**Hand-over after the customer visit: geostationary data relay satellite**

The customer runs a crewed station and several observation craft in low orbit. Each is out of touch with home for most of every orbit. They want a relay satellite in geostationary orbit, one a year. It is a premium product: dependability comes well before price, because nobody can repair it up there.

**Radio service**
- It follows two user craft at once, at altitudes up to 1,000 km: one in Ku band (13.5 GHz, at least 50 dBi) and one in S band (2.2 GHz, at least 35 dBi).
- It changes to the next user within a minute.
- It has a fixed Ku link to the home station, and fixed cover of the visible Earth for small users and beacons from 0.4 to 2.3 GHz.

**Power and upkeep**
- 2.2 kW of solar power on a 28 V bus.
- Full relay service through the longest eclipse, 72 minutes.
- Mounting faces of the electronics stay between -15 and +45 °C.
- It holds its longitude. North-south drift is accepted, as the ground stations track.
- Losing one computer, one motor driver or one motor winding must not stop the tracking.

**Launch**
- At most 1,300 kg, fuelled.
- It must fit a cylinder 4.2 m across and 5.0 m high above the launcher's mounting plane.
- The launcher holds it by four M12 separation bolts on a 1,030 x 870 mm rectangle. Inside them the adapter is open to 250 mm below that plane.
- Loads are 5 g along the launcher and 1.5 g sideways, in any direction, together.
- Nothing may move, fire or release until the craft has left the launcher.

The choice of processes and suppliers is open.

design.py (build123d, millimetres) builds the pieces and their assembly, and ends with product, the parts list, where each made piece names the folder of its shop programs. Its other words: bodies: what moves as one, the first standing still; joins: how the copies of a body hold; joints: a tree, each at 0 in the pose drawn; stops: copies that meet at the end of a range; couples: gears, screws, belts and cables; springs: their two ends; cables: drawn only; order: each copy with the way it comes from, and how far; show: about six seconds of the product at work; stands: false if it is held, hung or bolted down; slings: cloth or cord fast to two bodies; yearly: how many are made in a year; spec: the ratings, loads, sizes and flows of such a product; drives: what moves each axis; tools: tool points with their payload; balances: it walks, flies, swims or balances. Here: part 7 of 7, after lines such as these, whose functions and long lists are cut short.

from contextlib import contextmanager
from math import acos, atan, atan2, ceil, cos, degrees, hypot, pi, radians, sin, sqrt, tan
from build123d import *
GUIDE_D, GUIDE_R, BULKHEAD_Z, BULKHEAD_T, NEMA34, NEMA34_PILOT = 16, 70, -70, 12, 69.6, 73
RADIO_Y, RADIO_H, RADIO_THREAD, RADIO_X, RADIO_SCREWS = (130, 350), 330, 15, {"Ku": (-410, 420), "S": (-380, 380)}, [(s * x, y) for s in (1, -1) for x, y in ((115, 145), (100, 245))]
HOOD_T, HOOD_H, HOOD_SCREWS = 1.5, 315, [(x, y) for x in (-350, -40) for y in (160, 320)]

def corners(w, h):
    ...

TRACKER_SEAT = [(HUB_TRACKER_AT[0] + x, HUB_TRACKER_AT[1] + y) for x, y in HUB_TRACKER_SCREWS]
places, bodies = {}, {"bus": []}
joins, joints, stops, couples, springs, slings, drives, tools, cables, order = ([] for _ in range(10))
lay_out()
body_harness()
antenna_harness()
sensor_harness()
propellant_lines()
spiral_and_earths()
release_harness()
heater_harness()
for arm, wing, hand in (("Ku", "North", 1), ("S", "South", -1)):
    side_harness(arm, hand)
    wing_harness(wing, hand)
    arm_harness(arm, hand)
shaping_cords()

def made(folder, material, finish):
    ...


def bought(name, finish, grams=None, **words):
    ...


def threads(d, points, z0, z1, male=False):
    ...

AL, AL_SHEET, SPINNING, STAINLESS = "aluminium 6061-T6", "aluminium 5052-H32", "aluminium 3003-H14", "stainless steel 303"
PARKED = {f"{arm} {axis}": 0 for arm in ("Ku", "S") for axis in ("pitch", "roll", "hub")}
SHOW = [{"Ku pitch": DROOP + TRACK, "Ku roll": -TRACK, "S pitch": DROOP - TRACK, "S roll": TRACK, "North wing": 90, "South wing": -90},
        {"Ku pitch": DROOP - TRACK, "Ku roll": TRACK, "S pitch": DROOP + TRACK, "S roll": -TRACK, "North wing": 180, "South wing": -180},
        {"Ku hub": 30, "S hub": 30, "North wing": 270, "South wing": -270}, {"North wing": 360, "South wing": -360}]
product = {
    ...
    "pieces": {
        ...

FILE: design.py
        "Hub motor": bought("stepper motor NEMA 34 with hollow shaft, thrust bearing, encoder and spring-applied brake 4 N m, twin windings 28 V 1 A 2.2 N m", "black paint", 2600, threads=threads(6, corners(NEMA34, NEMA34), 0, -12)),
        "Hub motor shaft": bought("stepper motor NEMA 34 with hollow shaft, thrust bearing, encoder and spring-applied brake 4 N m, twin windings 28 V 1 A 2.2 N m", "stainless steel", 200),
        "Rib rack": made("rib_rack", AL, "aluminium"),
        "Rib web": made("rib_web", AL, "#8c8c94 paint"),
        "Rib strip": made("rib_strip", AL_SHEET, "#463d31 paint"),
        "Rib spacer": made("rib_spacer", AL, "aluminium"),
        "Rib pin": made("rib_pin", STAINLESS, "stainless steel"),
        "Rib bush": bought("PTFE-lined flanged dry bush ISO 3547, 8x7.5", "bronze", material="phosphor bronze"),
        "Rib tip": made("rib_tip", AL, "black paint"),
        "Tip bar": made("tip_bar", AL, "black paint"),
        "Tip pad": made("tip_pad", "rubber FKM", "black rubber"),
        "Mesh gore": made("mesh_gore", "fabric", "#463d31 fabric"),
        "Plain gore": made("plain_gore", "fabric", "#463d31 fabric"),
        "Ku radio": bought("Ku-band low-noise front end in its blanket, 28 V 30 W", "#b9b830 paint", 9000, threads=threads(6, RADIO_SCREWS, 0, RADIO_THREAD)),
        "S radio": bought("S-band low-noise front end in its blanket, 28 V 20 W", "#b9b830 paint", 6000, threads=threads(6, RADIO_SCREWS, 0, RADIO_THREAD) + threads(5, TRACKER_SEAT + HOOD_SCREWS, RADIO_H, RADIO_H - 12)),
        "Hub hood": made("hub_hood", AL_SHEET, "#b9b830 paint"),
        "Hub tracker": bought("star sensor for antenna pointing, on its wedge", "white paint", 2000),
        "Ku column": made("ku_column", AL_SHEET, "#64625e paint"),
        "S column": made("s_column", AL_SHEET, "#64625e paint"),
        "Column flange": made("column_flange", AL, "#64625e paint"),
        "Column rod": made("column_rod", AL, "#64625e paint"),
        "Feed can": made("feed_can", "PC", "#a4a6ae plastic"),
        "Feed ring": made("feed_ring", AL, "black paint"),
        "Can ring": made("can_ring", AL, "black paint"),
        "Cage strut": made("cage_strut", AL, "black paint"),
        "Feed cone": made("feed_cone", SPINNING, "white paint"),
        "Subreflector": made("subreflector", SPINNING, "aluminium"),
        "Feed shroud": made("feed_shroud", "PA12", "white plastic"),
        "Ku feed": bought("five-horn Ku-band tracking feed WR-75", "#d8d8d8 paint", 600),
        "S feed": bought("S-band backfire helix feed in its radome, 50 ohm", "black paint", 1500),
        "Driver case": made("driver_case", AL, "black paint"),
        "Driver lid": made("driver_lid", AL_SHEET, "black paint"),
        "Driver board": made("driver_board", "FR4", "green plastic"),
        **{name: {"bought": "ISO4762 " + name.split()[1]} for name in places if name.startswith("Screw M")},
        **{name: {"bought": "ISO4017 " + name.split()[1]} for name in places if name.startswith("Bolt M")},
        **{name: {"bought": "ISO4032 " + name.split()[1]} for name in places if name.startswith("Nut M")},
        **{name: bought("PTFE-lined dry bush ISO 3547, " + name.split()[1], "bronze", material="phosphor bronze") for name in places if name.startswith("Bush ")},
        **{name: {"bought": "ISO2338 " + name.split()[1]} for name in places if name.startswith("Dowel ")},
    },
    "bodies": bodies,
    "joins": joins,
    "joints": joints,
    "stops": stops,
    "couples": couples,
    "springs": springs,
    "slings": slings,
    "drives": drives,
    "tools": tools,
    "cables": cables,
    "order": order,
    "show": [{"move": {**PARKED, **pose}, "seconds": 1.5} for pose in SHOW],
    "stands": False,
    "balances": True,  # it flies, weightless
    "spec": {"grams": 1150000, "volts": 28, "watts": 2200},  # launch mass, with harness and blankets
}
